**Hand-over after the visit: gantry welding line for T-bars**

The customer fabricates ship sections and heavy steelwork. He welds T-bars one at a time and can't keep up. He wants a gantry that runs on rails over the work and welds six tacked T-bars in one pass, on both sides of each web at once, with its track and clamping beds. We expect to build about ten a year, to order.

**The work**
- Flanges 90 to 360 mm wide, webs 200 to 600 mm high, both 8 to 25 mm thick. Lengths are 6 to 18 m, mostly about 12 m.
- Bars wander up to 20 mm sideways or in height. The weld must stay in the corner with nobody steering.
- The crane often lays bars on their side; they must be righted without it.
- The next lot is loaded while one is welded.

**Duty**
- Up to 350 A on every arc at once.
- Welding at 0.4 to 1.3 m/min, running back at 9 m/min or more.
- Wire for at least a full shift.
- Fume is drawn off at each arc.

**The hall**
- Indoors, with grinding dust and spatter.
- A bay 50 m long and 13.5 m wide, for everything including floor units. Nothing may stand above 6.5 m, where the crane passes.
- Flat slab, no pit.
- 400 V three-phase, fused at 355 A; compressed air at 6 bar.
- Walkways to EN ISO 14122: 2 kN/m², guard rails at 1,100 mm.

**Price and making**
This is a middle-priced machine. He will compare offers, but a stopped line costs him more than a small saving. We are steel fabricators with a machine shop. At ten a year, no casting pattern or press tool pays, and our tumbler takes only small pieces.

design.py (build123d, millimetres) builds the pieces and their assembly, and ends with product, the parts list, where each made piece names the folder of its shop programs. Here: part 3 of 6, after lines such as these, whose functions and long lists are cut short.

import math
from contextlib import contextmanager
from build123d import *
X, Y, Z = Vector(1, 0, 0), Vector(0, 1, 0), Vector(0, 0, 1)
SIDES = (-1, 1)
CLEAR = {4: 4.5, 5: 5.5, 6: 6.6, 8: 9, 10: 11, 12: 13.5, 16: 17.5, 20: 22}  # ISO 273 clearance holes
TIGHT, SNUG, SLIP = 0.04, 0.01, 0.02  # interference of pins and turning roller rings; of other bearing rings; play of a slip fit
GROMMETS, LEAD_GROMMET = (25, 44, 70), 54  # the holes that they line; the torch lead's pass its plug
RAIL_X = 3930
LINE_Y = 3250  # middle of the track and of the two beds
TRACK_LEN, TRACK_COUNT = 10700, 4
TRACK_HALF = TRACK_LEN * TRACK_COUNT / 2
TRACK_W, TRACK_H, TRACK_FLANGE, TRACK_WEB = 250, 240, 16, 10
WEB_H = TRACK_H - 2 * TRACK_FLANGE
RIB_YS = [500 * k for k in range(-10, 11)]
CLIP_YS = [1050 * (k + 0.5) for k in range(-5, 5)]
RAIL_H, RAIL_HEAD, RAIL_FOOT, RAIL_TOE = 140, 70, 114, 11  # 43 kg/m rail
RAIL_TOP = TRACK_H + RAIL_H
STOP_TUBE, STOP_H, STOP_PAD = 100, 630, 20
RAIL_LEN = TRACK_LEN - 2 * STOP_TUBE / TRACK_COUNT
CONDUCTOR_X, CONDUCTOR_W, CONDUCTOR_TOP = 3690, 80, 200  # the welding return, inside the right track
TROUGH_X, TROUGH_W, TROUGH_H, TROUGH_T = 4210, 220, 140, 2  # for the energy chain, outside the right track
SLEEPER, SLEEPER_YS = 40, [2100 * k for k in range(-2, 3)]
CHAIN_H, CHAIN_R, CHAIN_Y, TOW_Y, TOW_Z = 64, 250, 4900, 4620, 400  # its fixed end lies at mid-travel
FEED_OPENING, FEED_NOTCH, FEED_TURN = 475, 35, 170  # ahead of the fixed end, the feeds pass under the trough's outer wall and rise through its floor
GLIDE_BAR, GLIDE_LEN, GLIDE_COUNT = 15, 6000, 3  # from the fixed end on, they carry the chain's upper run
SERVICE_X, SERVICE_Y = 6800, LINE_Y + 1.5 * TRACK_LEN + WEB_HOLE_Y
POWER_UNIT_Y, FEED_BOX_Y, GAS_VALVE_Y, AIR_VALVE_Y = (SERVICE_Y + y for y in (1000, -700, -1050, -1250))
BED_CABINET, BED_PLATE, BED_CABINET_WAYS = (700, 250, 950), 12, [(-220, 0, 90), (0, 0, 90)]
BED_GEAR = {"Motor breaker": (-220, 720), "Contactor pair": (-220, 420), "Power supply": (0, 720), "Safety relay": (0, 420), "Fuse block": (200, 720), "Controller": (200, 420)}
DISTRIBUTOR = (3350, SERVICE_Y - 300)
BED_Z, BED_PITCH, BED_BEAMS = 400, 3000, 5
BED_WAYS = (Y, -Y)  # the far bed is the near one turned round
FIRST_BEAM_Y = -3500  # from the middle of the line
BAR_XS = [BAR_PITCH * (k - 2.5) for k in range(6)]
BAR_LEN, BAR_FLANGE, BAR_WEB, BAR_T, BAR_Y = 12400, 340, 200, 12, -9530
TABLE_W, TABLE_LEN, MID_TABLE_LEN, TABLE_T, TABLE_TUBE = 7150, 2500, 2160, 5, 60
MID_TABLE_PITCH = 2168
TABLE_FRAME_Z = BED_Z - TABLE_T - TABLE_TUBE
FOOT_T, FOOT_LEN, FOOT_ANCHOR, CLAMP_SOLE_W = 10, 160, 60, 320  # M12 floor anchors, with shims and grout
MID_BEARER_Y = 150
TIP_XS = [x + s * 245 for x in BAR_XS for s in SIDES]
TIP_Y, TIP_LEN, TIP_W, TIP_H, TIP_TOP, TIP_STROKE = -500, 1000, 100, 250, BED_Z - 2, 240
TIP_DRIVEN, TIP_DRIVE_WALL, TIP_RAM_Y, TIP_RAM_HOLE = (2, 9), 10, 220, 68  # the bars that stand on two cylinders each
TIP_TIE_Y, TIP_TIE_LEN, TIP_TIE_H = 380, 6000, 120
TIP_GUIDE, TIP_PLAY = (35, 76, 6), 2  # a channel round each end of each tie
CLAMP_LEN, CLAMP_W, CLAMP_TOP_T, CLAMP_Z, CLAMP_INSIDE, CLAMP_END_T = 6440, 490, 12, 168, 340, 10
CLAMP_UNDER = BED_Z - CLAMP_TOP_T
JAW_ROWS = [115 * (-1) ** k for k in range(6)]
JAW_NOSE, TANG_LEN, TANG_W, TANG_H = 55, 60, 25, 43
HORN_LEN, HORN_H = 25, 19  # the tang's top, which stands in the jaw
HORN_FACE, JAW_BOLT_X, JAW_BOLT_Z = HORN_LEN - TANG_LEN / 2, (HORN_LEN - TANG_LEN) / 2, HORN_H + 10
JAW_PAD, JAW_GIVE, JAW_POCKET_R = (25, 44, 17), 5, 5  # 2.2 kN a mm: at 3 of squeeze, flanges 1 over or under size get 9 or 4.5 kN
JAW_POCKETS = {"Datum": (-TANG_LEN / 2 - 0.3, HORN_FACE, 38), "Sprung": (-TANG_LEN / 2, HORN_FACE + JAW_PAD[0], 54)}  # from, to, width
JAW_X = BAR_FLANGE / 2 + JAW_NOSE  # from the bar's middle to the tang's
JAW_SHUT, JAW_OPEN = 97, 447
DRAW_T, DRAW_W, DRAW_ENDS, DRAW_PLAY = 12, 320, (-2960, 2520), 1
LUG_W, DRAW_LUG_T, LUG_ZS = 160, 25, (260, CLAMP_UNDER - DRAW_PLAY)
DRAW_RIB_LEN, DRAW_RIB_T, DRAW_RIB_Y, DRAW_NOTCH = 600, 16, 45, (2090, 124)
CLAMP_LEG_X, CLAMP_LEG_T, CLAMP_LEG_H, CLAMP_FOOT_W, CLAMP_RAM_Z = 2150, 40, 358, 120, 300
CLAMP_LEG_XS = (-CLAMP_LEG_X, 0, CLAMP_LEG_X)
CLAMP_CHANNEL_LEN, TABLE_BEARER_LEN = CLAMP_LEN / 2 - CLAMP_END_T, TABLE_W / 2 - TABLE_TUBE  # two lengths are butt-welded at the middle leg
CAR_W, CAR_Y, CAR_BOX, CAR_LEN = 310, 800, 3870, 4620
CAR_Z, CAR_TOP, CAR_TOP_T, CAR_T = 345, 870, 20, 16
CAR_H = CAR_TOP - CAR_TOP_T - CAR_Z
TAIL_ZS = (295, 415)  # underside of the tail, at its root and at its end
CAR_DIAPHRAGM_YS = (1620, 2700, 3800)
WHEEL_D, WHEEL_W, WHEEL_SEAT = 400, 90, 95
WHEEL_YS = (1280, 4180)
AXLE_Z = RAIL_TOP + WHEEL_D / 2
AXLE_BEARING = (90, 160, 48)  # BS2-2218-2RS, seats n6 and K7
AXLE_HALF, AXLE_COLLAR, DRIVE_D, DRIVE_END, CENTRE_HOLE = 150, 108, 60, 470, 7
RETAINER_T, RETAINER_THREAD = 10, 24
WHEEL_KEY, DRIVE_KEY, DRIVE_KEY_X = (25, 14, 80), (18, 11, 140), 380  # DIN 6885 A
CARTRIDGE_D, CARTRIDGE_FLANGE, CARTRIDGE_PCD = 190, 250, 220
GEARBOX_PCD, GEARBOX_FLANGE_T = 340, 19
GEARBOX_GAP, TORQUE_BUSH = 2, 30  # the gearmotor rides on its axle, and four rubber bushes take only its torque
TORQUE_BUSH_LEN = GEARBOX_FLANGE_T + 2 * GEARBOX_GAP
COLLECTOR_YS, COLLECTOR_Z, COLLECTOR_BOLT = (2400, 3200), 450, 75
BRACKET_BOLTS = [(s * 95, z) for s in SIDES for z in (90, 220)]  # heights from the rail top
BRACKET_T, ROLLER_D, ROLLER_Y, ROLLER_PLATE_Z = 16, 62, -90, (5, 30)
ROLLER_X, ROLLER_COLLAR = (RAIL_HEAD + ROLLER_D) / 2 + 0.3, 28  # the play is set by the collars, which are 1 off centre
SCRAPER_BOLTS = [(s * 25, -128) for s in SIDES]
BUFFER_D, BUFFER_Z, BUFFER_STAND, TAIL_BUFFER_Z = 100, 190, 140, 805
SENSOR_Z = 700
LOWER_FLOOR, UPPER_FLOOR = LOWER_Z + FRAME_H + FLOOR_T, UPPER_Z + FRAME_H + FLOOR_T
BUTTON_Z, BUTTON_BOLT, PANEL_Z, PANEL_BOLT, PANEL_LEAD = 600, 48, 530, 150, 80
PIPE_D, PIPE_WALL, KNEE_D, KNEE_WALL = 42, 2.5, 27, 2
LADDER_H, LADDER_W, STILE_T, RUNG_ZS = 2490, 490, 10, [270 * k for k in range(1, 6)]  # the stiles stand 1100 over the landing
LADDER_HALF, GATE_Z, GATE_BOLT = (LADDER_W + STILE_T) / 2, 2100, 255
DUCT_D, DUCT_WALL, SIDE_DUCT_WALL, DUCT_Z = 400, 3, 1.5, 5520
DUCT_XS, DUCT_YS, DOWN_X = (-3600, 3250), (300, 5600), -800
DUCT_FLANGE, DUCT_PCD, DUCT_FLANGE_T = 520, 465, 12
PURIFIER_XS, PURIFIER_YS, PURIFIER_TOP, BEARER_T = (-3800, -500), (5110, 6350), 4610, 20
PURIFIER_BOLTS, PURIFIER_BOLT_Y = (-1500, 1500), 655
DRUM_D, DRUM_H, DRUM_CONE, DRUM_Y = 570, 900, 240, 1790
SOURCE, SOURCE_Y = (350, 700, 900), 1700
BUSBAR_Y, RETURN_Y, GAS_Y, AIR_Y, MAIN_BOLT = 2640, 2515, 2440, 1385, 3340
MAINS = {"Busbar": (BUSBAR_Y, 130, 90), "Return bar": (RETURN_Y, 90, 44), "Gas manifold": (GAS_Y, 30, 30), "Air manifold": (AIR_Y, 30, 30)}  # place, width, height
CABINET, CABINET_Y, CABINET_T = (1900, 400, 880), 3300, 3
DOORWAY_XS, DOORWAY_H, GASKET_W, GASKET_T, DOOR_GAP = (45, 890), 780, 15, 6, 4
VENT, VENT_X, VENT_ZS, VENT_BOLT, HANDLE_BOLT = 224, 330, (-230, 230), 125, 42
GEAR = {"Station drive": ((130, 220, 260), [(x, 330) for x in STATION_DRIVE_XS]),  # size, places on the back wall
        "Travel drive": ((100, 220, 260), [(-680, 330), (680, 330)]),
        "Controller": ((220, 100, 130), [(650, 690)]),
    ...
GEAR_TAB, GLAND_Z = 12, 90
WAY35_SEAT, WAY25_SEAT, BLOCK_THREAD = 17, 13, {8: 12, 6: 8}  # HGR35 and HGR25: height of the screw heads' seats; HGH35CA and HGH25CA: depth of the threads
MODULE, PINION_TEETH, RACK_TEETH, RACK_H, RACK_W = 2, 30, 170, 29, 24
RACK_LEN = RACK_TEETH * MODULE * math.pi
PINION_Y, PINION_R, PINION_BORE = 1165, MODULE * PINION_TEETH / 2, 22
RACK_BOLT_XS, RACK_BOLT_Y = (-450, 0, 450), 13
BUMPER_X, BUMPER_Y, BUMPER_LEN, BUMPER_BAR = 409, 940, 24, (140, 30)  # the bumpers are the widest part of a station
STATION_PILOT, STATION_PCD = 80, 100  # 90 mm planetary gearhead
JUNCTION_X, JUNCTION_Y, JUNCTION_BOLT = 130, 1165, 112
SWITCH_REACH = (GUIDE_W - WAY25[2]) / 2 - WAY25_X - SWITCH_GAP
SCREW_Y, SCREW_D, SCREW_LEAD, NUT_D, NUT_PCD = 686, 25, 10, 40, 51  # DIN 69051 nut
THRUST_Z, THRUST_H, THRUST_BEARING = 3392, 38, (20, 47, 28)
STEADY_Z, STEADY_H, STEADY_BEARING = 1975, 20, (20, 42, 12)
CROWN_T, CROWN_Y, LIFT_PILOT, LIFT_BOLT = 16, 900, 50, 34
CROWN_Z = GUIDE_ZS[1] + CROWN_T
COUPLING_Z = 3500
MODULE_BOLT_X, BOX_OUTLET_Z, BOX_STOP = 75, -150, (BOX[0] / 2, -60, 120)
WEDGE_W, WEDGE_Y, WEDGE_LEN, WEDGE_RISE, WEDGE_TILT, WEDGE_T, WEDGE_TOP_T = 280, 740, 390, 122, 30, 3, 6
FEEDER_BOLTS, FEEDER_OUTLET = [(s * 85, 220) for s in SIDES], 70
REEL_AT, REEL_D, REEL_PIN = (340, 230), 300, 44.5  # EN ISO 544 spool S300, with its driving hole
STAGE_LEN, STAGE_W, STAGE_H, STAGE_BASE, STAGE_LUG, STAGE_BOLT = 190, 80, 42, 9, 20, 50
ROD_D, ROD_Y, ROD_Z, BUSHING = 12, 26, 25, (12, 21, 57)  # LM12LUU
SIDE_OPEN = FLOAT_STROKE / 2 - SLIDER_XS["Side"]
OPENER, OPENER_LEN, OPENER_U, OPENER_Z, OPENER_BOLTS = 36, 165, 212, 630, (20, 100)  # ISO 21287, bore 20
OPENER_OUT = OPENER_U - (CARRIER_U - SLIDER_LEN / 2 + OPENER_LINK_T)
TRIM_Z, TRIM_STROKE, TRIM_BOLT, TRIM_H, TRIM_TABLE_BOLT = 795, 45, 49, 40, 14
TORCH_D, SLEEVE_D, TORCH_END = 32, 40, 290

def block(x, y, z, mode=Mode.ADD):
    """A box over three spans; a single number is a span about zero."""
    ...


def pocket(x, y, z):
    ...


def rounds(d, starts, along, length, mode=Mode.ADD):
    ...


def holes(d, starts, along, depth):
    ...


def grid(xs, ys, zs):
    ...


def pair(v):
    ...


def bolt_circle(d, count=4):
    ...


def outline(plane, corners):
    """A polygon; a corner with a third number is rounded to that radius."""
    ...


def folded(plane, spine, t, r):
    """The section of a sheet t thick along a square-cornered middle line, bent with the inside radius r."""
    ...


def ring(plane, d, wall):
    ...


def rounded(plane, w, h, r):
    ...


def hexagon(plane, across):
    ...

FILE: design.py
def make_bearing_ring(size, outer):
    bore, outside, width = size
    between = bore + 0.32 * (outside - bore)
    with BuildPart() as part:
        extrude(ring(Plane.XY, outside, (outside - between) / 2 - 0.01) if outer else ring(Plane.XY, between, (between - bore) / 2), amount=width)
    return part.part


def make_crane_rail():
    half = [(RAIL_FOOT / 2, 0), (RAIL_FOOT / 2, RAIL_TOE), (38, RAIL_TOE), (7.5, 27), (7.5, 96), (RAIL_HEAD / 2, 106), (RAIL_HEAD / 2, RAIL_H - 6), (RAIL_HEAD / 2 - 6, RAIL_H)]
    with BuildPart() as part:
        extrude(outline(Plane.XZ, half + [(-x, z) for x, z in half[::-1]]), amount=RAIL_LEN / 2, both=True)
    return part.part


def make_rail_clip():
    """Weld-on base, clip and bolt as one unit; origin at the toe of the rail."""
    with BuildPart() as part:
        extrude(outline(Plane.XZ, [(0, 0), (58, 0), (58, 22), (-10, 26), (-17, 20), (-17, RAIL_TOE), (0, RAIL_TOE)]), amount=50, both=True)
        extrude(hexagon(Plane((28, 0, 20)), 30), amount=20)
    return part.part


def trough_length():
    x, z = (TROUGH_W - TROUGH_T) / 2, TROUGH_T / 2
    extrude(folded(Plane.XZ, [(-x, TROUGH_H), (-x, z), (x, z), (x, TROUGH_H)], TROUGH_T, TROUGH_T), amount=TRACK_LEN / 2, both=True)


def make_chain_trough():
    with BuildPart() as part:
        trough_length()
    return part.part


def make_feed_trough():
    """The length in which the chain's fixed end lies."""
    end = CHAIN_Y - LINE_Y - TRACK_LEN / 2
    with BuildPart() as part:
        trough_length()
        pocket((TROUGH_T - TROUGH_W / 2, TROUGH_W / 2), (end - FEED_OPENING, end), (0, FEED_NOTCH))
    return part.part


def make_glide_bar():
    with BuildPart() as part:
        block(GLIDE_BAR, GLIDE_LEN, (-GLIDE_BAR, 0))
    return part.part


def make_conductor_rail():
    """A length of it on its insulators, each with a foot for two anchors."""
    w, top = CONDUCTOR_W / 2, CONDUCTOR_TOP
    half = [(w, top - 100), (w, top - 80), (12, top - 72), (12, top - 38), (w, top - 30), (w, top)]
    with BuildPart() as part:
        extrude(outline(Plane.XZ, half + [(-x, z) for x, z in half[::-1]]), amount=TRACK_LEN / 2, both=True)
        rounds(60, grid(0, SLEEPER_YS, 0), Z, top - 100)
        with Locations(*grid(0, SLEEPER_YS, FOOT_T / 2)):
            Box(CONDUCTOR_W, FOOT_LEN, FOOT_T)
        holes(14, grid(0, [y + v for y in SLEEPER_YS for v in pair(FOOT_ANCHOR)], 0), Z, FOOT_T)
    return part.part


def make_collector():
    """Insulated bracket, sprung arm and brush; origin on the carriage's side, between its two screws."""
    x, z = CONDUCTOR_X - RAIL_X + CAR_W / 2, CONDUCTOR_TOP - COLLECTOR_Z
    with BuildPart() as part:
        block((-14, 0), 2 * COLLECTOR_BOLT + 40, 80)
        block((x - 35, 0), 90, 70)
        rounds(50, [(x, 0, z)], Z, -z)
        block((x - CONDUCTOR_W / 2, x + CONDUCTOR_W / 2), 160, (z, z + 60))
        holes(CLEAR[12], grid(0, pair(COLLECTOR_BOLT), 0), -X, 14)
    return part.part


def make_t_bar():
    half = [(BAR_FLANGE / 2, 0), (BAR_FLANGE / 2, BAR_T), (BAR_T / 2, BAR_T), (BAR_T / 2, BAR_T + BAR_WEB)]
    with BuildPart() as part:
        extrude(outline(Plane.XZ, half + [(-x, z) for x, z in half[::-1]]), amount=BAR_LEN / 2, both=True)
    return part.part


RAM_LEN, RAM_NOSE = JAW_OPEN - JAW_SHUT + 130, CLAMP_LEG_T + 20
RAM_OUT = -DRAW_ENDS[0] - CLAMP_LEG_X + CLAMP_LEG_T / 2


def make_clamp_cylinder():
    """The rod leaves along -x; origin at the shoulder of the threaded nose."""
    with BuildPart() as part:
        rounds(95, [(0, 0, 0)], X, RAM_LEN)
        rounds(64, [(0, 0, 0)], -X, RAM_NOSE)
        block((RAM_LEN - 60, RAM_LEN - 10), 50, (-70, 0))
        holes(40.1, [(-RAM_NOSE, 0, 0)], X, RAM_NOSE + RAM_LEN - 15)
    return part.part


def make_cylinder_nut():
    with BuildPart() as part:
        extrude(hexagon(Plane.XY, 85), amount=16)
        holes(64, [(0, 0, 0)], Z, 16)
    return part.part


def make_clamp_rod():
    with BuildPart() as part:
        rounds(40, [(-RAM_OUT, 0, 0)], X, RAM_OUT + RAM_LEN - 20 - (JAW_X - JAW_SHUT))
        rounds(24, [(-RAM_OUT, 0, 0)], -X, DRAW_LUG_T)
    return part.part


def make_jaw_pad():
    """It is 0.3 longer than its room; origin on the face that is bonded to the jaw."""
    length, w, h = JAW_PAD
    with BuildPart() as part:
        block((-length - 0.3, 0), w, h)
    return part.part


TIP_ROD_TOP = TIP_TOP - TIP_DRIVE_WALL


def make_tip_cylinder():
    with BuildPart() as part:
        block(FOOT_LEN, FOOT_LEN, (0, 25))
        rounds(65, [(0, 0, 0)], Z, 380)
        block(60, (0, 140), (0, 60))
        holes(14, grid(pair(FOOT_ANCHOR), pair(FOOT_ANCHOR), 0), Z, 25)
        holes(50.1, [(0, 0, 60)], Z, TIP_STROKE + 40)
        holes(36.1, [(0, 0, 60)], Z, 320)
    return part.part


def make_tip_rod():
    with BuildPart() as part:
        rounds(36, [(0, 0, 60)], Z, TIP_ROD_TOP - 60)
        rounds(50, [(0, 0, 60)], Z, 40)
        holes(10, [(0, 0, TIP_ROD_TOP)], -Z, 22)
    return part.part


def make_power_unit():
    """A tank of 250 L on two skids, with motor, valve block, filter, filler and sight glass; origin at the side toward the track."""
    with BuildPart() as part:
        block((0, 700), 900, (60, 520))
        with Locations(*grid(350, pair(380), 30)):
            Box(820, 80, 60)
        holes(14, grid((-35, 735), pair(380), 0), Z, 60)
        rounds(260, [(350, 200, 520)], Z, 420)
        block((0, 160), (-330, -130), (520, 720))
        rounds(110, [(520, -300, 520)], Z, 180)
        rounds(80, [(580, -80, 520)], Z, 70)
        block((700, 715), 40, (300, 460))
    return part.part


def make_distributor():
    with BuildPart() as part:
        block(FOOT_LEN, 200, (0, FOOT_T))
        block(80, 200, (0, 70))
        holes(14, grid(pair(FOOT_ANCHOR), pair(80), 0), Z, FOOT_T)
    return part.part


def bed_cabinet_threads():
    """(mouth, way) of the M5 threads for the switchgear, the cover and the panel."""
    w, depth, h = BED_CABINET
    gear = [((x, -BED_PLATE, z + v), Y) for name, (x, z) in BED_GEAR.items() for v in pair(GEAR[name][0][2] / 2 + GEAR_TAB)]
    return gear + [(p, Y) for p in grid(pair(w / 2 - 12), -depth, (100, h - 100))] + [(p, -Z) for p in grid(pair(PANEL_BOLT), -depth / 2, h)]


def make_bed_cabinet():
    w, depth, h = BED_CABINET
    with BuildPart() as part:
        block(w, (-depth, 0), (0, h))
        pocket(w - 48, (-depth, -BED_PLATE), (24, h - 24))
        holes(14, grid(pair(w / 2 - 60), -depth / 2, 0), Z, 24)
        holes(GROMMETS[2], BED_CABINET_WAYS, -Y, BED_PLATE)
        holes(GROMMETS[1], [(PANEL_LEAD, -depth / 2, h)], -Z, 24)
        for mouth, way in bed_cabinet_threads():
            holes(5, [mouth], way, 10)
    return part.part

def make_bed_cabinet_cover():
    w, _, h = BED_CABINET
    with BuildPart() as part:
        block(w, (-3, 0), (5, h))
        holes(CLEAR[5], grid(pair(w / 2 - 12), 0, (100, h - 100)), -Y, 3)
    return part.part


def make_operator_panel():
    """Screen, start and reset keys, two hold-to-run buttons and a stop button; it lies on z = 0."""
    with BuildPart() as part:
        block(2 * PANEL_BOLT + 20, 40, (0, 5))
        extrude(rounded(Plane.XY, 270, 230, 12), amount=45)
        pocket(200, (-20, 100), (43, 45))
        rounds(24, grid((-110, -55, 55, 110), -70, 45), Z, 8)
        rounds(40, [(0, -70, 45)], Z, 21)
        holes(CLEAR[5], grid(pair(PANEL_BOLT), 0, 0), Z, 5)
    return part.part


def make_feed_box():
    with BuildPart() as part:
        block((0, 300), 400, (0, 850))
        block((0, 300), 500, (0, FOOT_T))
        holes(14, grid((40, 260), pair(228), 0), Z, FOOT_T)
        block((300, 340), 30, (600, 760))
    return part.part


def make_floor_valve():
    with BuildPart() as part:
        block((0, 160), 70, (0, 60))
        block((50, 110), FOOT_LEN, (0, FOOT_T))
        holes(14, grid(80, pair(FOOT_ANCHOR), 0), Z, FOOT_T)
        rounds(60, [(50, 0, 60)], Z, 70)
        block((110, 190), 12, (60, 72))
    return part.part


def make_travel_gearmotor():
    """Origin on the axle at the carriage's side; the servo lies along y."""
    with BuildPart() as part:
        rounds(390, [(GEARBOX_GAP, 0, 0)], X, GEARBOX_FLANGE_T)
        rounds(284, [(GEARBOX_GAP, 0, 0)], X, 82)
        extrude(outline(Plane.YZ.offset(82), [(-230, -130), (-170, -190), (150, -190), (215, -110), (215, 110), (150, 190), (-170, 190), (-230, 130)]), amount=250)
        rounds(210, [(332, 0, 0)], X, 14)
        rounds(22, [(332, u, v) for u, v in bolt_circle(290, 6)], X, 10)
        with BuildSketch(Plane.YZ.offset(332)), PolarLocations(140, 6):  # ribs
            Rectangle(80, 14)
        extrude(amount=12)
        rounds(200, [(205, 215, 0)], Y, 110)
        extrude(rounded(Plane((205, 325, 0), z_dir=Y), 130, 130, 16), amount=270)
        rounds(112, [(205, 595, 0)], Y, 70)
        holes(CARTRIDGE_FLANGE + 8, [(0, 0, 0)], X, 34)
        holes(85.1, [(0, 0, 0)], X, 346)
        holes(TORQUE_BUSH, [(0, u, v) for u, v in bolt_circle(GEARBOX_PCD)], X, TORQUE_BUSH_LEN)
    return part.part


def make_torque_bush():
    with BuildPart() as part:
        rounds(TORQUE_BUSH + TIGHT, [(0, 0, 0)], Z, TORQUE_BUSH_LEN)
        holes(CLEAR[16], [(0, 0, 0)], Z, TORQUE_BUSH_LEN)
    return part.part


def make_travel_output():
    end = DRIVE_END - CAR_W / 2
    with BuildPart() as part:
        extrude(ring(Plane.YZ.offset(60), 85, (85 - DRIVE_D) / 2), amount=290)
        pocket((60, end), (0, DRIVE_D / 2 + 4.4), DRIVE_KEY[0])
        extrude(ring(Plane.YZ.offset(end), 80, (80 - CLEAR[12]) / 2), amount=RETAINER_T)
    return part.part


def make_roller_stud():
    """Cam follower KRE 62; origin under its plate."""
    with BuildPart() as part:
        rounds(24, [(0, 0, -30.6)], Z, 80)
        rounds(ROLLER_COLLAR - 0.04, [(0, 0, 0)], Z, 22)  # the eccentric collar is centred
        rounds(44, [(0, 0, -0.8), (0, 0, -30.6)], Z, 0.8)
    return part.part


def make_roller_ring():
    with BuildPart() as part:
        extrude(ring(Plane.XY.offset(-29.75), ROLLER_D, (ROLLER_D - 24.1) / 2), amount=28.9)
    return part.part


def make_rail_scraper():
    """It stays behind the buffer's stroke; origin on top of the roller plate, between its two screws."""
    with BuildPart() as part:
        block(80, (-45, 18), (0, 14))
        block(70, (-45, -24), (-14, 70))
        block(56, (-40, -30), (1 - ROLLER_PLATE_Z[1], 0))
        holes(CLEAR[8], [(x, 0, 0) for x, _ in SCRAPER_BOLTS], Z, 14)
    return part.part


def make_buffer():
    with BuildPart() as part:
        rounds(BUFFER_D, [(0, 0, 0)], Z, BUFFER_D)
        chamfer(part.edges().sort_by(Axis.Z)[-1], 14)
        rounds(12, [(0, 0, 0)], -Z, 25)
    return part.part


def make_range_sensor():
    with BuildPart() as part:
        block(120, (-5, 0), 50)
        block(70, (-85, 0), (-45, 65))
        rounds(40, [(0, -85, 20)], -Y, 14)
        holes(CLEAR[5], grid(pair(45), 0, 0), -Y, 5)
    return part.part


def make_stop_button():
    with BuildPart() as part:
        block(116, (0, 5), 40)
        block(72, (0, 62), 80)
        rounds(24, [(0, 62, 0)], Y, 14)
        rounds(40, [(0, 76, 0)], Y, 14)
        holes(CLEAR[5], grid(pair(BUTTON_BOLT), 0, 0), Y, 5)
    return part.part


def make_safety_gate():
    """Origin on its stile; it is drawn shut."""
    with BuildPart() as part:
        block((0, 6), 50, 2 * GATE_BOLT + 40)
        block((0, 40), 34, 2 * GATE_BOLT - 60)
        with BuildLine(Plane.XZ) as path:
            FilletPolyline((30, -200), (LADDER_W - 40, -200), (LADDER_W - 40, 200), (30, 200), radius=70)
        with BuildSketch(Plane((30, 0, -200), z_dir=X)):
            Circle(KNEE_D / 2)
        sweep(path=path.line)
        holes(CLEAR[8], grid(0, 0, pair(GATE_BOLT)), X, 6)
    return part.part


def way_section(size, play=0.0):
    """A profile rail, waisted for the ball tracks."""
    w, h = size[0] / 2 + play, size[1]
    half = [(w, 0), (w, 0.4 * h), (w - 3, 0.5 * h), (w - 3, 0.68 * h), (w, 0.8 * h), (w, h + play)]
    return outline(Plane.YZ, half + [(-y, z) for y, z in half[::-1]])


def make_way(size, span, bolts, d, seat):
    with BuildPart() as part:
        extrude(way_section(size).moved(Pos(span[0], 0, 0)), amount=span[1] - span[0])
        holes(CLEAR[d], grid(bolts, 0, 0), Z, size[1])
        holes(1.75 * d, grid(bolts, 0, seat), Z, size[1])
    return part.part


def make_way_block(size, d):
    _, _, w, length, h, lift, pitch = size
    with BuildPart() as part:
        block(0.72 * length, w, (lift, h))
        block(length, w - 2, (lift, h - 1))
        extrude(way_section(size, 0.03), amount=length, both=True, mode=Mode.SUBTRACT)
        holes(d, grid(pair(pitch / 2), pair(pitch / 2), h), -Z, BLOCK_THREAD[d])
    return part.part


def make_rack():
    """The pitch line lies on y = 0, the teeth point to -y."""
    pitch, lean = MODULE * math.pi, math.tan(math.radians(20))
    flank = [(-1.25 * MODULE, -1), (MODULE, -1), (MODULE, 1), (-1.25 * MODULE, 1)]
    teeth = [((k + 0.5) * pitch - RACK_LEN / 2 + s * (pitch / 4 - h * lean), -h) for k in range(RACK_TEETH) for h, s in flank]
    back = RACK_W - MODULE
    with BuildPart() as part:
        extrude(outline(Plane.XY, [(-RACK_LEN / 2, back), (-RACK_LEN / 2, 1.25 * MODULE), *teeth, (RACK_LEN / 2, 1.25 * MODULE), (RACK_LEN / 2, back)]), amount=RACK_H)
        holes(CLEAR[6], grid(RACK_BOLT_XS, RACK_BOLT_Y, 0), Z, RACK_H)
        holes(11, grid(RACK_BOLT_XS, RACK_BOLT_Y, RACK_H), -Z, 8)
    return part.part


def servo(flange, bolts, pilot, gear_d, gear_h, shaft_d):
    """A 400 W servo of 60 square with brake and encoder, on a planetary head; origin on the flange's face."""
    extrude(rounded(Plane.XY, flange, flange, 6), amount=10)
    rounds(pilot, [(0, 0, 0)], -Z, 5)
    rounds(gear_d, [(0, 0, 0)], Z, gear_h)
    extrude(rounded(Plane.XY.offset(gear_h), 60, 60, 9), amount=125)
    rounds(56, [(0, 0, gear_h + 125)], Z, 35)
    block(22, (0, 42), (gear_h + 95, gear_h + 120))
    holes(CLEAR[6], [(u, v, 0) for u, v in bolts], Z, 10)
    holes(shaft_d + 0.1, [(0, 0, -5)], Z, 45)


def servo_shaft(d, length, key):
    rounds(d, [(0, 0, -length)], Z, length + 40)
    block((0, d / 2 + key / 2 - 0.5), key, (2 - length, 24 - length))


def make_station_motor():
    with BuildPart() as part:
        servo(92, bolt_circle(STATION_PCD), STATION_PILOT, 84, 150, PINION_BORE)
    return part.part


def make_station_shaft():
    with BuildPart() as part:
        rounds(PINION_BORE, [(0, 0, -62)], Z, 102)
        block((0, PINION_BORE / 2 + 2.5), 6, (-60, -22))
    return part.part


def make_lift_motor():
    with BuildPart() as part:
        servo(84, [p[:2] for p in grid(pair(LIFT_BOLT), pair(LIFT_BOLT), 0)], LIFT_PILOT, 66, 85, 14)
    return part.part


def make_lift_shaft():
    with BuildPart() as part:
        servo_shaft(14, CROWN_Z - COUPLING_Z - 28, 5)
    return part.part


def make_coupling():
    with BuildPart() as part:
        rounds(40, [(0, 0, 0), (0, 0, 32)], Z, 18)
        rounds(36, [(0, 0, 18)], Z, 14)
        holes(14, [(0, 0, 0)], Z, 50)
        pocket((0, 9.3), 5, (0, 50))
    return part.part


THRUST_SEAT = THRUST_Z + THRUST_H - THRUST_BEARING[2]
STEADY_SEAT = STEADY_Z + (STEADY_H + STEADY_BEARING[2]) / 2


def make_ball_screw():
    """With standard end journals; origin at the shoulder of the thrust bearing."""
    top = COUPLING_Z + 22 - THRUST_SEAT
    with BuildPart() as part:
        rounds(SCREW_D, [(0, 0, 0)], -Z, THRUST_SEAT - STEADY_SEAT)
        rounds(20, [(0, 0, 44)], -Z, THRUST_SEAT - STEADY_SEAT + 60)
        rounds(14, [(0, 0, 0)], Z, top)
        block((0, 9), 5, (top - 20, top - 2))
    return part.part


def make_ball_nut():
    with BuildPart() as part:
        rounds(62, [(0, 0, 0)], -Z, 12)
        block(62, 48, (-12, 0), Mode.INTERSECT)
        rounds(NUT_D, [(0, 0, 0)], Z, 58)
        holes(SCREW_D + 0.1, [(0, 0, -12)], Z, 70)
        holes(CLEAR[6], [(u, v, 0) for u, v in bolt_circle(NUT_PCD)], -Z, 12)
    return part.part


def make_lock_nut():
    with BuildPart() as part:
        revolve(outline(Plane.XZ, [(10, 0), (13.5, 0), (16, 1.5), (16, 10), (10, 10)]), Axis.Z)
        with PolarLocations(16, 4):
            Box(4, 4, 20, mode=Mode.SUBTRACT)
    return part.part


def make_proximity_switch():
    with BuildPart() as part:
        rounds(12, [(0, 0, -SWITCH_REACH)], Z, 50)
        extrude(hexagon(Plane.XY, 17), amount=4)
    return part.part


def make_junction_box():
    with BuildPart() as part:
        block(2 * JUNCTION_BOLT + 20, 50, (0, 5))
        block(200, 110, (0, 130))
        holes(CLEAR[6], grid(pair(JUNCTION_BOLT), 0, 0), Z, 5)
    return part.part


def make_bumper():
    with BuildPart() as part:
        extrude(hexagon(Plane.XY, 24), amount=12)
        rounds(22, [(0, 0, 0)], Z, BUMPER_LEN)
        rounds(8, [(0, 0, 0)], -Z, 13)
    return part.part


def make_stage_rod():
    with BuildPart() as part:
        rounds(ROD_D - SLIP, [(-STAGE_LEN / 2, 0, 0)], X, STAGE_LEN)
        chamfer(part.edges().filter_by(GeomType.CIRCLE), 0.8)
    return part.part


def make_ball_bushing():
    with BuildPart() as part:
        extrude(ring(Plane.YZ, BUSHING[1] - SLIP, (BUSHING[1] - BUSHING[0] - 0.04) / 2), amount=BUSHING[2] / 2, both=True)
    return part.part


def make_load_cell():
    """The spring sits on its face, round its mandrel; origin on that face."""
    with BuildPart() as part:
        rounds(24, [(0, 0, 0)], X, STAGE_LUG - 2)
        extrude(hexagon(Plane.YZ.offset(STAGE_LUG - 2), 27), amount=12)
        rounds(15, [(0, 0, 0)], -X, 44)
    return part.part


def make_opener_cylinder():
    """The rod leaves along -x, through the lock; origin on the nose."""
    with BuildPart() as part:
        extrude(rounded(Plane.YZ, OPENER, OPENER, 4), amount=OPENER_LEN)
        holes(10.1, [(0, 0, 0)], X, OPENER_LEN - 8)
        holes(5, grid(OPENER_BOLTS, OPENER / 2, 0), -Y, 7.5)
    return part.part


def make_opener_rod():
    with BuildPart() as part:
        rounds(10, [(-OPENER_OUT, 0, 0)], X, OPENER_OUT + OPENER_LEN - 10 - SIDE_OPEN)
        holes(6, [(-OPENER_OUT, 0, 0)], X, 14)
    return part.part


def dovetail(plane, play=0.0):
    return outline(plane, [(-5 - play, 0), (5 + play, 0), (8 + play, 5 + play), (-8 - play, 5 + play)])


def trim_bed(knob_d, knob_z):
    """One way of the cross slide along x, 10 thick, with its end blocks and its lead screw's knob."""
    inside = TRIM_STROKE / 2 + 20
    block(110, 40, (0, 10))
    extrude(dovetail(Plane.YZ).moved(Pos(0, 0, 10)), amount=inside, both=True)
    for s in SIDES:
        block((s * inside, s * 55), 40, (10, 16))
    rounds(8, [(55, 0, knob_z)], X, 8)
    rounds(knob_d, [(63, 0, knob_z)], X, 14)


def make_trim_base():
    with BuildPart() as part:
        trim_bed(36, 8)
        holes(CLEAR[4], grid(pair(TRIM_BOLT), 0, 0), Z, 16)
        holes(8, grid(pair(TRIM_BOLT), 0, 11), Z, 5)
    return part.part


def make_trim_saddle():
    with BuildPart() as part:
        trim_bed(26, 6)
        block(40, 40, (-9.97, 0))
        extrude(dovetail(Plane.XZ, 0.03).moved(Pos(0, 0, -10)), amount=20, both=True, mode=Mode.SUBTRACT)
    return part.part


def make_trim_table():
    with BuildPart() as part:
        block(40, 40, (0.03, 10))
        extrude(dovetail(Plane.YZ, 0.03), amount=20, both=True, mode=Mode.SUBTRACT)
        holes(5, grid(0, pair(TRIM_TABLE_BOLT), 10), -Z, 10)
    return part.part


def make_torch():
    """Along x from the corner of the joint: wire, gas nozzle, neck, barrel, and the lead's socket."""
    steps = [(6, 0), (6, 0.8), (20, 0.8), (20, 8), (45, 12), (85, 12), (85, 9), (125, 9), (135, TORCH_D / 2), (TORCH_END - 20, TORCH_D / 2), (TORCH_END, 12), (TORCH_END, 0)]
    with BuildPart() as part:
        revolve(outline(Plane.XY, steps), Axis.X)
    return part.part


def make_remote_module():
    with BuildPart() as part:
        block(2 * MODULE_BOLT_X + 20, (-3, 0), 30)
        block(125, (-60, 0), 110)
        block(115, (-45, 0), 140)
        holes(4.5, grid(pair(MODULE_BOLT_X), 0, 0), -Y, 3)
    return part.part


def make_jog_knob():
    """Origin on the lid's face; the ring nut lies behind the lid."""
    with BuildPart() as part:
        rounds(44, [(0, 0, 0)], -Y, 22)
        chamfer(part.edges().sort_by(Axis.Y)[0], 4)
        rounds(22.3, [(0, 0, 0)], Y, 45)
    return part.part


def make_pendant_stop():
    """Origin on the box's wall; the ring nut lies behind it."""
    with BuildPart() as part:
        rounds(30, [(0, 0, 0)], -Y, 10)
        rounds(40, [(0, -10, 0)], -Y, 11)
        fillet(part.edges().sort_by(Axis.Y)[0], 6)
        rounds(22.3, [(0, 0, 0)], Y, 45)
    return part.part


def make_knob_nut():
    with BuildPart() as part:
        extrude(hexagon(Plane.XZ, 30), amount=-6)
        holes(22.3, [(0, 0, 0)], Y, 6)
    return part.part


def make_wire_feeder():
    """Four-roll drive with its motor, and a bracket with a spindle for the reel."""
    y, z = REEL_AT
    with BuildPart() as part:
        block(210, (10, WEDGE_LEN - 10), (0, 6))
        block((-75, 95), (10, 165), (6, 280))
        rounds(96, [(-75, 85, 170)], -X, 55)
        rounds(70, [(10, 10, 215)], -Y, 12)
        rounds(22, [(70, 10, 240), (70, 10, 190)], -Y, 18)
        extrude(outline(Plane.YZ.offset(78), [(245, 6), (WEDGE_LEN - 10, 6), (y + 35, z + 30), (y - 35, z + 30)]), amount=8)
        rounds(50, [(78, y, z)], -X, 150)
        rounds(70, [(66, y, z), (-78, y, z)], X, 12)
        rounds(104, [(66, y, z)], X, 6)
        rounds(9.9, [(66, y + REEL_PIN, z)], -X, 20)
        holes(CLEAR[6], [(u, v, 0) for u, v in FEEDER_BOLTS], Z, 6)
    return part.part


def make_wire_reel():
    with BuildPart() as part:
        rounds(REEL_D, [(-66, 0, 0), (56, 0, 0)], X, 10)
        rounds(210, [(-60, 0, 0)], X, 120)
        holes(50, [(-66, 0, 0)], X, 132)
        holes(46, [(-66, u, v) for u, v in bolt_circle(150, 6)], X, 132)
        holes(10, [(66, REEL_PIN, 0)], -X, 30)
    return part.part


def make_wire_drum():
    r = DRUM_D / 2
    with BuildPart() as part:
        revolve(outline(Plane.XZ, [(0, 0), (r, 0), (r, 25), (r - 4, 25), (r - 4, DRUM_H - 25), (r, DRUM_H - 25), (r, DRUM_H), (35, DRUM_H + DRUM_CONE), (0, DRUM_H + DRUM_CONE)]), Axis.Z)
        with BuildSketch(Plane.XY.offset(DRUM_H + 20)), PolarLocations(0.6 * r, 4, 45):  # the hood's windows
            Trapezoid(170, 120, 68, rotation=90)
        extrude(amount=DRUM_CONE, mode=Mode.SUBTRACT)
    return part.part


def make_power_source():
    w, depth, h = SOURCE
    with BuildPart() as part:
        extrude(outline(Plane.XZ, [(-w / 2, 0), (w / 2, 0), (w / 2, h, 50), (-w / 2, h, 50)]), amount=-depth)
        with Locations(*grid(0, 0, [90 + 45 * k for k in range(6)])):
            Box(w - 90, 12, 16, mode=Mode.SUBTRACT)
        pocket(w - 90, (0, 6), (h - 260, h - 90))
        for y in (90, depth - 90):
            extrude(folded(Plane.XZ.offset(-y), [(-115, h - 5), (-115, h + 80), (115, h + 80), (115, h - 5)], 22, 40), amount=12, both=True)
    return part.part


def make_main(name):
    """One of the mains along the welding sources, with a fixing tab at each end."""
    _, w, h = MAINS[name]
    with BuildPart() as part:
        block(2 * MAIN_BOLT - 40, w, (0, h))
        block(2 * MAIN_BOLT + 40, min(w, 60), (0, 6))
        holes(CLEAR[5], grid(pair(MAIN_BOLT), 0, 0), Z, 6)
    return part.part


def make_gear(name):
    """A unit of switchgear on the cabinet's back wall, with a fixing tab above and below."""
    w, depth, h = GEAR[name][0]
    with BuildPart() as part:
        block(w, (-depth, 0), h)
        block(30, (-3, 0), h + 2 * GEAR_TAB + 16)
        pocket(w - 24, (-depth, 3 - depth), (0, h / 2 - 15))
        holes(CLEAR[5], grid(0, 0, pair(h / 2 + GEAR_TAB)), -Y, 3)
    return part.part


def make_door_gasket():
    w = DOORWAY_XS[1] - DOORWAY_XS[0]
    with BuildPart() as part:
        block(w + 2 * GASKET_W, (-GASKET_T, 0), DOORWAY_H + 2 * GASKET_W)
        pocket(w, (-GASKET_T, 0), DOORWAY_H)
    return part.part


def make_door_hinge():
    """Origin on the cabinet's front, at the door's edge."""
    with BuildPart() as part:
        block((0, 14), (-DOOR_GAP - CABINET_T, 0), 80)
        rounds(12, [(7, -DOOR_GAP - CABINET_T, -40)], Z, 80)
    return part.part


def make_vent(depth):
    """A louvred filter; origin on the door's face."""
    with BuildPart() as part:
        block(2 * VENT_BOLT + 20, (-3, 0), 2 * VENT_BOLT)
        block(VENT - 1, (-8, depth), VENT - 1)
        with Locations(*grid(0, -8, [24 * k for k in range(-4, 5)])):
            Box(VENT - 24, 8, 12, mode=Mode.SUBTRACT)
        holes(CLEAR[5], grid(pair(VENT_BOLT), 0, 0), -Y, 3)
    return part.part


def make_breaker_handle():
    """Origin on the door's face; its shaft reaches the breaker."""
    with BuildPart() as part:
        block(2 * HANDLE_BOLT + 16, (-3, 0), 70)
        rounds(60, [(0, 0, 0)], -Y, 22)
        block(20, (-45, 0), (-90, 25))
        rounds(10, [(0, 0, 0)], Y, CABINET[1] + CABINET_T + DOOR_GAP - GEAR["Main breaker"][0][1])
        holes(CLEAR[5], grid(pair(HANDLE_BOLT), 0, 0), -Y, 3)
    return part.part


def make_purifier():
    w, depth, h = PURIFIER_XS[1] - PURIFIER_XS[0], PURIFIER_YS[1] - PURIFIER_YS[0], PURIFIER_TOP - LOWER_FLOOR - BEARER_T
    inlet = (DOWN_X - sum(PURIFIER_XS) / 2, DUCT_YS[1] - sum(PURIFIER_YS) / 2)
    with BuildPart() as part:
        extrude(outline(Plane.XZ, [(-w / 2, 0), (w / 2, 0), (w / 2, h), (130 - w / 2, h), (-w / 2, h - 140)]), amount=depth / 2, both=True)
        with Locations(*grid([800 * (k - 1.5) for k in range(4)], depth / 2, h / 2 - 50)):  # filter doors
            Box(740, 40, h - 400)
        with Locations(*grid(PURIFIER_BOLTS, pair(PURIFIER_BOLT_Y - 15), 8)):
            Box(120, 100, 16)
        holes(CLEAR[16], grid(PURIFIER_BOLTS, pair(PURIFIER_BOLT_Y), 0), Z, 16)
        holes(DUCT_D - 16, [(*inlet, h)], -Z, 600)
        holes(16, [(inlet[0] + u, inlet[1] + v, h) for u, v in bolt_circle(DUCT_PCD, 8)], -Z, 30)
    return part.part


# ======================================================================== Layout
# Each put() places copies and is one step of the order of assembly; its keywords are the joins that it makes.

PLACES, BODIES, JOINS, ORDER, MOUNTED = {}, {"ground": []}, [], [], []
JOINTS, STOPS, COUPLES, SPRINGS, DRIVES, TOOLS, CABLES = [], [], [], [], [], [], []
now = {"frame": Location(), "body": "ground", "steps": ORDER}


def at(x=0, y=0, z=0, x_dir=None, y_dir=None, z_dir=Z):
    if x_dir is None:
        x_dir = y_dir.cross(z_dir) if y_dir is not None else Y if abs(z_dir.X) > 0.999 else X
    return Plane((x, y, z), x_dir=x_dir, z_dir=z_dir).location


def point(*p):
    return [round(v, 4) for v in (now["frame"] * Pos(*p)).position]


def heading(way):
    return [round(v, 6) for v in (now["frame"] * Pos(way.normalized())).position - now["frame"].position]


@contextmanager
def setting(key, value):
    before, now[key] = now[key], value
    yield
    now[key] = before


def frame(place):
    return setting("frame", now["frame"] * place)


def body(name):
    return setting("body", name)


def step(names, way, travel):
    now["steps"].append({"put": list(names), "from": heading(way), "travel": travel})


def by_way_of(*moves):
    """The last step takes several straight moves, from its place outward."""
    now["steps"][-1] = {"put": now["steps"][-1]["put"], "path": [[v * move.length for v in heading(move)] for move in moves]}


@contextmanager
def group(name, way, travel):
    """What is put inside is built aside, and then comes in as one."""
    steps = []
    with setting("steps", steps):
        yield
    name = f"{name} {1 + sum(s.get('group', '').rpartition(' ')[0] == name for s in ORDER)}"
    ORDER.append({"group": name, "steps": steps})
    step(["@" + name], way, travel)


def copies(name, places, on=None):
    made = []
    for place in places if isinstance(places, list) else [places]:
        PLACES.setdefault(name, []).append(now["frame"] * place)
        made.append(f"{name}-{len(PLACES[name])}")
    BODIES.setdefault(on or now["body"], []).extend(made)
    return made


def join(how, these, those):
    JOINS.extend([a, b, how] for a in these for b in those)


def put(name, places, way=Z, travel=30, on=None, **joins):
    made = copies(name, places, on)
    step(made, way, travel)
    for how, others in joins.items():
        join(how, made, others)
    return made


def unit(way, travel, *parts):
    """The parts of one bought unit, each as (name, place, body), come in together."""
    made = [copies(*part) for part in parts]
    step(sum(made, []), way, travel)
    return made


def bearing(name, place, inner_body, outer_body, way, travel):
    return unit(way, travel, (name + " inner ring", place, inner_body), (name + " outer ring", place, outer_body))


def screws(d, length, starts, along, aside=None, kind="Screw"):
    """Where something stands over a screw, aside(p) gives the way by which it is brought in front of its hole."""
    lots, made = {}, []
    for p in starts:
        lots.setdefault(aside and tuple(aside(p)), []).append(at(*p, z_dir=-along))
    for way, places in lots.items():
        made += put(f"{kind} M{d}x{length}", places, -along, length + 1)
        if way:
            by_way_of(-along * (length + 1), Vector(way))
    return made


def round_column(p):
    return Y * math.copysign(130, p[1]) if p[1] else X * math.copysign(80, p[0])


def tapping_screws(starts, along):
    return put("Tapping screw", [at(*p, z_dir=-along) for p in starts], -along, 11)


def clinch_nuts(starts, along, sheet):
    """Behind sheet that is too thin for an M5 thread."""
    put("Clinch nut", [at(*p, z_dir=along) for p in starts], along, 10, press=sheet)


def grommets(hole, mouths, along, wall):
    put(f"Grommet {hole}", [at(*p, z_dir=-along) for p in mouths], -along, 10, press=wall)


def anchored(made):  # each has its holes for floor anchors, and is levelled on shims and grouted
    MOUNTED.extend(made)
    return made


def joint(name, kind, on, where, axis, span=None, stops=(), **more):
    """The body that moves has the joint's name."""
    JOINTS.append({"name": name, "type": kind, "on": on, "moves": name, "at": point(*where), "axis": heading(axis), **({"range": list(span)} if span else {}), **more})
    STOPS.extend({"joint": name, "at": end, "between": a + b} for end, (a, b) in zip(span or (), stops))


def drive(name, parts, rated, peak, speed, brake=True):
    DRIVES.append({"joint": name, "by": parts[0] + parts[1], "rated": rated, "peak": peak, "speed": speed, "brake": brake})


def lay_stop_button(place):
    with frame(place):
        put("Stop button", at(), Y)
        screws(5, 12, grid(pair(BUTTON_BOLT), 5, 0), -Y)


def lay_panel(place):
    with frame(place):
        put("Operator panel", at())
        screws(5, 12, grid(pair(PANEL_BOLT), 0, 5), -Z)


# ---- Track and beds

def lay_track(x):
    """Gives the rails under the two wheels, and what the buffers meet."""
    caps, rails, lengths = [], [], [k - (TRACK_COUNT - 1) / 2 for k in range(TRACK_COUNT)]
    sole, web, cap, troughs = [], [], [], []
    for k in lengths:
        with frame(at(x, LINE_Y + k * TRACK_LEN)):
            sole = anchored(put("Track sole", at(), weld=sole))
            web = put("Track web", at(z=TRACK_FLANGE), weld=sole + web)
            ribs = put("Track rib", [at(0, y, TRACK_FLANGE) for y in RIB_YS], Z, WEB_H, weld=sole)
            cap = put("Track cap", at(z=TRACK_H - TRACK_FLANGE), weld=web + ribs + cap)
            caps.append(cap)
            if x > 0:
                sleepers = anchored(put("Trough sleeper", [at(TROUGH_X - TROUGH_W / 2 - x, y, SLEEPER / 2) for y in SLEEPER_YS]))
                fed = abs(LINE_Y + k * TRACK_LEN - CHAIN_Y) < TRACK_LEN / 2
                troughs += put("Feed trough" if fed else "Chain trough", at(TROUGH_X - x, 0, SLEEPER), weld=sleepers + troughs[-1:])
    if troughs:
        for y in (CHAIN_Y - (n + 0.5) * GLIDE_LEN for n in range(GLIDE_COUNT)):
            walls = [trough for k, trough in zip(lengths, troughs) if abs(LINE_Y + k * TRACK_LEN - y) < (TRACK_LEN + GLIDE_LEN) / 2]
            put("Glide bar", [at(TROUGH_X + u, y, SLEEPER + TROUGH_T + CHAIN_H) for u in pair((TROUGH_W - GLIDE_BAR) / 2 - TROUGH_T)], Z, TROUGH_H, weld=walls)
    ends = []
    for s, cap in zip(SIDES, (caps[0], caps[-1])):
        with frame(at(x, LINE_Y + s * (TRACK_HALF - STOP_TUBE / 2), y_dir=s * Y)):
            post = put("Stop post", at(z=TRACK_H), weld=cap)
            ends.append((post, put("Stop pad", at(0, -STOP_TUBE / 2, TAIL_BUFFER_Z), -Y, weld=post)))
    for k, cap in zip(lengths, caps):
        with frame(at(x, LINE_Y + k * TRACK_LEN)):
            rails.append(put("Crane rail", at(0, k * (RAIL_LEN - TRACK_LEN), TRACK_H), Z, RAIL_H + 10, weld=sum(rails[-1:], [])))
            for s in SIDES:
                put("Rail clip", [at(s * RAIL_FOOT / 2, y, TRACK_H, x_dir=s * X) for y in CLIP_YS], s * X, weld=cap, clamp=rails[-1])
    return rails[TRACK_COUNT // 2 - 1:], ends[0][0], ends[1][1]


def lay_clamp_beam(n):
    # Each cylinder has its own valve and position transducer: the left row goes to half the flange's width and is locked there, and the right row 3 past it.
    soles = anchored(put("Clamp sole", [at(x) for x in CLAMP_LEG_XS]))
    legs = [put("Clamp leg", at(x), weld=[sole])[0] for x, sole in zip(CLAMP_LEG_XS, soles)]
    channels = [], []
    for s, halves in zip(SIDES, channels):
        for e, under in zip(SIDES, (legs[:2], legs[1:])):
            halves += put("Clamp channel", at(e * CLAMP_CHANNEL_LEN / 2, s * CLAMP_INSIDE / 2, (CLAMP_Z + CLAMP_UNDER) / 2, x_dir=s * Y), Z, 200, weld=under + halves)
    rows = {"right": (-X, CLAMP_UNDER - 2 * (DRAW_T + DRAW_PLAY)), "left": (X, CLAMP_UNDER - DRAW_T - DRAW_PLAY)}
    spots = lambda dx=0, dz=0: [(x - JAW_X + dx, y, BED_Z + dz) for x, y in zip(BAR_XS, JAW_ROWS)]
    nose, rams, parts = at(CLAMP_LEG_T / 2 - CLAMP_LEG_X, 0, CLAMP_RAM_Z), {}, {}
    for side, (shut, _) in rows.items():
        with frame(at(x_dir=shut)):
            rams[side] = unit(X, RAM_OUT + 30, ("Clamp cylinder", nose, "ground"), ("Clamp rod", nose, f"{side} jaws {n}"))
            put("Cylinder nut", at(-CLAMP_LEG_X - CLAMP_LEG_T / 2, 0, CLAMP_RAM_Z, z_dir=-X), -X, RAM_OUT + 10)
    for side, (shut, z) in rows.items():
        with frame(at(x_dir=shut)), body(f"{side} jaws {n}"):
            lug = put("Draw lug", at(DRAW_ENDS[0]), -X)
            with group("draw plate", Z, TANG_H + HORN_H + 10):
                plate = put("Draw plate", at(z=z), weld=lug)
                parts[side] = rams[side], put("Jaw tang", [at(*p) for p in spots()], Z, TANG_H, weld=plate)
            put("Draw rib", [at(DRAW_ENDS[0], y) for y in pair(DRAW_RIB_Y)], Z, 140, weld=lug + plate)
    strips = [put("Clamp strip", at(z=CLAMP_UNDER, y_dir=s * Y), Z, 40, weld=halves)[0] for s, halves in zip(SIDES, channels)]
    for s, *beside in zip(SIDES, *channels):
        put("Clamp end", at(s * (CLAMP_LEN - CLAMP_END_T) / 2, 0, CLAMP_Z), s * X, weld=beside + strips)
    right = heading(X)[0]
    lay_stop_button(at(right * CLAMP_LEN / 2, 0, CLAMP_RAM_Z, y_dir=right * X))
    for (side, (shut, _)), strip in zip(rows.items(), strips):
        name, (ram, tangs) = f"{side} jaws {n}", parts[side]
        with frame(at(x_dir=shut)), body(name):
            if side == "left":
                put("Datum jaw", [at(*p) for p in spots()])
                screws(8, 20, spots(JAW_BOLT_X, JAW_BOLT_Z - 2), -Z)
            else:
                with group("sprung jaws", Z, 30):
                    for p, seat in zip(spots(), spots(JAW_POCKETS["Sprung"][1], HORN_H / 2)):
                        jaw_ = put("Sprung jaw", at(*p))
                        put("Jaw pad", at(*seat), -Z, glue=jaw_)
                put("Shoulder screw", [at(*p) for p in spots(JAW_BOLT_X, JAW_BOLT_Z)])
            joint(name, "slide", "ground", (0, 0, BED_Z), -X, (JAW_SHUT - JAW_X, JAW_OPEN - JAW_X), [(tangs[:1], [strip])] * 2)
        drive(name, ram, 60000, 60000, 44, False)  # 80/40 cylinder pulling at 160 bar; the ten of a bed share 100 L/min


def lay_table(top, side, length):
    x, y, z = (TABLE_W - TABLE_TUBE) / 2, (length - TABLE_TUBE) / 2, TABLE_FRAME_Z + TABLE_TUBE / 2
    leg = lambda u, v: put("Table leg", at(u, v, FOOT_T), weld=anchored(put("Leg foot", at(u, v))))[0]
    legs = [[leg(u, v) for v in (-y, MID_BEARER_Y + TABLE_TUBE / 2, y)] for u in (-x, 0, x)]
    sides = [put(side, at(s * x, 0, z), weld=row)[0] for s, row in zip(SIDES, legs[::2])]
    bearers = []
    for v, way, under in zip((-length / 2, MID_BEARER_Y, length / 2), (Y, Y, -Y), legs[1]):
        halves = []
        for s, tube in zip(SIDES, sides):
            halves += put("Table bearer", at(s * TABLE_BEARER_LEN / 2, v, z, x_dir=way), Z, 70, weld=[tube, under] + halves)
        bearers += halves
    return put(top, at(z=BED_Z - TABLE_T), weld=sides + bearers)


def lay_tip_up(name):
    """The blue bars lie clear of a clamped flange. They right a bar that lies on its side, by its web; or the jaws first shift one edge of the flange over them."""
    spots = grid([TIP_XS[k] for k in TIP_DRIVEN], [TIP_Y + y for y in pair(TIP_RAM_Y)], TIP_TOP)
    places = [at(x, y, y_dir=-X * math.copysign(1, x)) for x, y, _ in spots]
    rams = [unit(Z, 30, ("Tip cylinder", place, "ground"), ("Tip rod", place, name)) for place in places]
    anchored([ram[0][0] for ram in rams])
    back = TIP_TIE_LEN / 2 + TIP_PLAY + TIP_GUIDE[2]
    for s, y, _ in grid(SIDES, [TIP_Y + v for v in pair(TIP_TIE_Y)], 0):
        foot = anchored(put("Leg foot", at(s * (back - TIP_GUIDE[0] / 2), y, x_dir=Y)))
        put("Tip guide", at(s * back, y, FOOT_T, y_dir=-s * X), weld=foot)
    with body(name):
        with group("tip-up frame", Z, TIP_TOP):
            ties = put("Tip tie", [at(0, TIP_Y + y, TIP_TOP - TIP_H - TIP_TIE_H / 2) for y in pair(TIP_TIE_Y)])
            for piece, driven in (("Tip bar", False), ("Tip drive bar", True)):
                put(piece, [at(x, TIP_Y, TIP_TOP - TIP_H / 2) for k, x in enumerate(TIP_XS) if (k in TIP_DRIVEN) == driven], weld=ties)
        put("Sunk screw", [at(*p) for p in spots])
    joint(name, "slide", "ground", (0, TIP_Y, TIP_TOP), Z, (0, TIP_STROKE), [rams[0]] * 2)
    drive(name, rams[0], 125000, 125000, 20, False)  # four 50 cylinders at 160 bar, kept level by their transducers, of which one is named


def lay_bed(n):
    for k in range(BED_BEAMS):
        with frame(at(0, FIRST_BEAM_Y - BED_PITCH * k)):
            lay_clamp_beam(n * BED_BEAMS + k + 1)
    for k in range(BED_BEAMS - 1):
        with frame(at(0, FIRST_BEAM_Y - BED_PITCH * (k + 0.5), y_dir=Y * (-1) ** k)):
            if k % 2 == 0:
                lay_tip_up(f"tip-up {2 * n + k // 2 + 1}")
            lay_table("Table top" if k % 2 else "Slotted top", "Table side", TABLE_LEN)

def lay_work():
    """The bars only lie on the beds; the crane lifts them off."""
    for n, way in enumerate(BED_WAYS):
        with frame(at(0, LINE_Y, y_dir=way)):
            for k, x in enumerate(BAR_XS):
                name = f"bar {n * len(BAR_XS) + k + 1}"
                put("T-bar", at(x, BAR_Y, BED_Z), Z, 50, on=name)
                joint(name, "slide", "ground", (x, FIRST_BEAM_Y, BED_Z), Z, (0, 60), loose=True)


def lay_services():
    for name, y in (("Power unit", POWER_UNIT_Y), ("Feed box", FEED_BOX_Y), ("Gas valve", GAS_VALVE_Y), ("Air valve", AIR_VALVE_Y)):
        anchored(put(name, at(SERVICE_X, y)))
    anchored(put("Distributor", at(*DISTRIBUTOR)))
    anchored([put("Conductor rail", at(CONDUCTOR_X, LINE_Y + (k + 0.5) * TRACK_LEN - TRACK_HALF))[0] for k in range(TRACK_COUNT)])
    w, depth, h = BED_CABINET
    with frame(at(SERVICE_X, SERVICE_Y, y_dir=-X)):
        case = anchored(put("Bed cabinet", at()))
        grommets(GROMMETS[2], BED_CABINET_WAYS, -Y, case)
        for name, (x, z) in BED_GEAR.items():
            put(name, at(x, -BED_PLATE, z), -Y, depth)
            screws(5, 10, grid(x, -BED_PLATE - 3, [z + v for v in pair(GEAR[name][0][2] / 2 + GEAR_TAB)]), Y)
        put("Bed cabinet cover", at(0, -depth), -Y)
        screws(5, 10, grid(pair(w / 2 - 12), -depth - 3, (100, h - 100)), Y)
        lay_panel(at(0, -depth / 2, h))


def lay_ground():
    lay_services()
    for k in (-1, 0, 1):
        with frame(at(0, LINE_Y + k * MID_TABLE_PITCH)):
            lay_table("Middle top", "Middle side", MID_TABLE_LEN)
    for n, way in enumerate(BED_WAYS):
        with frame(at(0, LINE_Y, y_dir=way)):
            lay_bed(n)


# ---- Gantry

def lay_wheel(name, driven):
    """In the axle's frame, x outward."""
    seat = AXLE_HALF - AXLE_BEARING[2]
    with body(name):
        wheel = put("Wheel", at(), -Z * now["frame"].z_axis.direction.Z, WHEEL_D + 50)
        with group("axle", X, AXLE_HALF + CAR_W / 2 + 10):
            shaft = put("Drive axle" if driven else "Idle axle", at())  # it slides into the wheel, which its key drives and its collar and the spacer keep
            put("Wheel key", at(0, WHEEL_SEAT / 2 - 9), Y, press=shaft)
            if driven:
                put("Drive key", at(DRIVE_KEY_X, DRIVE_D / 2 - 7), Y, press=shaft)
        put("Axle spacer", at(-WHEEL_W / 2, z_dir=-X), -X, 120)
    for s in SIDES:
        stub = driven and s > 0
        travel = DRIVE_END - seat + 10 if stub else 60
        inner, outer = bearing("Axle bearing", at(s * seat, z_dir=s * X), name, "gantry", s * X, travel)
        join("press", inner, shaft)
        put("Drive cartridge" if stub else "Bearing cartridge", at(s * CAR_W / 2, z_dir=s * X), s * X, travel, press=outer)
        screws(12, 30, [(s * (CAR_W / 2 + 16), u, v) for u, v in bolt_circle(CARTRIDGE_PCD)], -s * X)
    joint(name, "hinge", "gantry", (0, 0, 0), -X * now["frame"].x_axis.direction.X)
    if not driven:
        return wheel, None
    with group("gearmotor", X, DRIVE_END - CAR_W / 2 + 10):
        motor = unit(X, 30, ("Travel gearmotor", at(CAR_W / 2), "gantry"), ("Travel output", at(CAR_W / 2), name))
        put("Torque bush", [at(CAR_W / 2, u, v, z_dir=X) for u, v in bolt_circle(GEARBOX_PCD)], -X, press=motor[0])
    with body(name):
        screws(12, 30, [(DRIVE_END + RETAINER_T, 0, 0)], -X)  # the hollow shaft slides on: the key drives, and this screw keeps it there
    screws(16, 40, [(CAR_W / 2 + TORQUE_BUSH_LEN, u, v) for u, v in bolt_circle(GEARBOX_PCD)], -X, lambda p: Vector(0, *p[1:]), "Bolt")
    return wheel, motor


def lay_end_bracket(side, front):
    """In the frame of the carriage's end, on the rail's top, y inward."""
    buffer = None
    with group("end bracket", -Y, 40):
        back = put("Bracket back", at())
        put("Roller plate", at(z=ROLLER_PLATE_Z[0]), -Y, weld=back)
        if front:
            stand = put("Buffer stand", at(0, -BRACKET_T, BUFFER_Z), -Y, weld=back)
            put("Buffer plate", at(0, 12 - BUFFER_STAND, BUFFER_Z), -Y, weld=stand)
        if side < 0:
            for x in pair(ROLLER_X):
                name, place = f"guide roller {len(PLACES.get('Roller ring', [])) + 1}", at(x, ROLLER_Y, ROLLER_PLATE_Z[0])
                unit(-Z, 55, ("Roller stud", place, "gantry"), ("Roller ring", place, name))
                put("Roller nut", at(x, ROLLER_Y, ROLLER_PLATE_Z[1]))
                joint(name, "hinge", "gantry", (x, ROLLER_Y, -15), Z)
        else:
            put("Rail scraper", at(0, SCRAPER_BOLTS[0][1], ROLLER_PLATE_Z[1]), -Y, 60)
            screws(8, 30, [(x, y, ROLLER_PLATE_Z[1] + 14) for x, y in SCRAPER_BOLTS], -Z)
        if front:
            buffer = put("Buffer", at(0, -BUFFER_STAND, BUFFER_Z, z_dir=-Y), -Y)
    screws(12, 30, [(x, -BRACKET_T, z) for x, z in BRACKET_BOLTS], Y)
    return buffer


def lay_carriage(s, rails):
    hand, x = "left" if s < 0 else "right", (CAR_W - CAR_T) / 2
    slope = Vector(0, CAR_LEN - CAR_BOX, TAIL_ZS[1] - TAIL_ZS[0]).normalized()
    with group("carriage", Z, 300):
        with frame(at(0, CAR_Y, CAR_Z)):
            top = put("Carriage top", at(z=CAR_H))
            sides = put("Carriage inner side", at(-s * x), -Z, weld=top)
            webs = put("Carriage end", [at(), at(0, CAR_BOX, y_dir=-Y)], -Z, weld=top + sides)
            webs += put("Carriage diaphragm", [at(0, y - CAR_Y, 60) for y in CAR_DIAPHRAGM_YS], -Z, weld=top + sides)
            webs += put("Tail end", at(0, CAR_LEN, TAIL_ZS[1]), -Z, weld=top + sides)
            sides += put("Carriage outer side", at(s * x), s * X, weld=top + webs)
            put("Tail floor", at(*(Vector(0, CAR_BOX, TAIL_ZS[0]) + slope * 4), x_dir=X, z_dir=X.cross(slope)), -Z, weld=sides)
        if s > 0:
            put("Tow arm", at(CAR_W / 2, TOW_Y, TOW_Z), X, weld=sides[1:])
            put("Collector", [at(-CAR_W / 2, y, COLLECTOR_Z) for y in COLLECTOR_YS], -X)
            screws(12, 30, grid(-CAR_W / 2 - 14, [y + v for y in COLLECTOR_YS for v in pair(COLLECTOR_BOLT)], COLLECTOR_Z), X)
        motors = []
        for y, end, rail in zip(WHEEL_YS, ("front", "rear"), rails):
            with frame(at(0, y, AXLE_Z, x_dir=s * X, z_dir=s * Z)):
                wheel, motor = lay_wheel(f"{hand} {end} wheel", end == "front")
            motors.append(motor)
            COUPLES.append({"follows": f"{hand} {end} wheel", "drive": "gantry", "between": wheel + rail, "friction": True})
        with frame(at(0, CAR_Y, RAIL_TOP)):
            buffer = lay_end_bracket(s, True)
        with frame(at(0, CAR_Y + CAR_BOX, RAIL_TOP, y_dir=-Y)):
            lay_end_bracket(s, False)
        tail_buffer = put("Buffer", at(0, CAR_Y + CAR_LEN, TAIL_BUFFER_Z, z_dir=Y), Y)
        put("Range sensor", at(0, CAR_Y, SENSOR_Z), -Y)
        screws(5, 16, grid(pair(45), CAR_Y - 5, SENSOR_Z), Y)
    return motors[0], buffer, tail_buffer


def lay_upright(kind, tubes, length, t, gussets, gusset_name=None):
    """Tubes between two flanges, from z = 0; each tube is (name, y), each gusset (tube, x, y, way)."""
    with group(kind.lower(), Z, 30):
        foot = put(kind + " flange", at())
        made = [put(name, at(0, y, t), weld=foot) for name, y in tubes]
        head = put(kind + " flange", at(z=t + length), weld=sum(made, []))
        for flange, z, up, rows in ((foot, t, Z, gussets[0]), (head, t + length, -Z, gussets[1])):
            for k, x, y, way in rows:
                put(gusset_name, at(x, y, z, y_dir=way, z_dir=up), way, weld=flange + made[k])
    return made
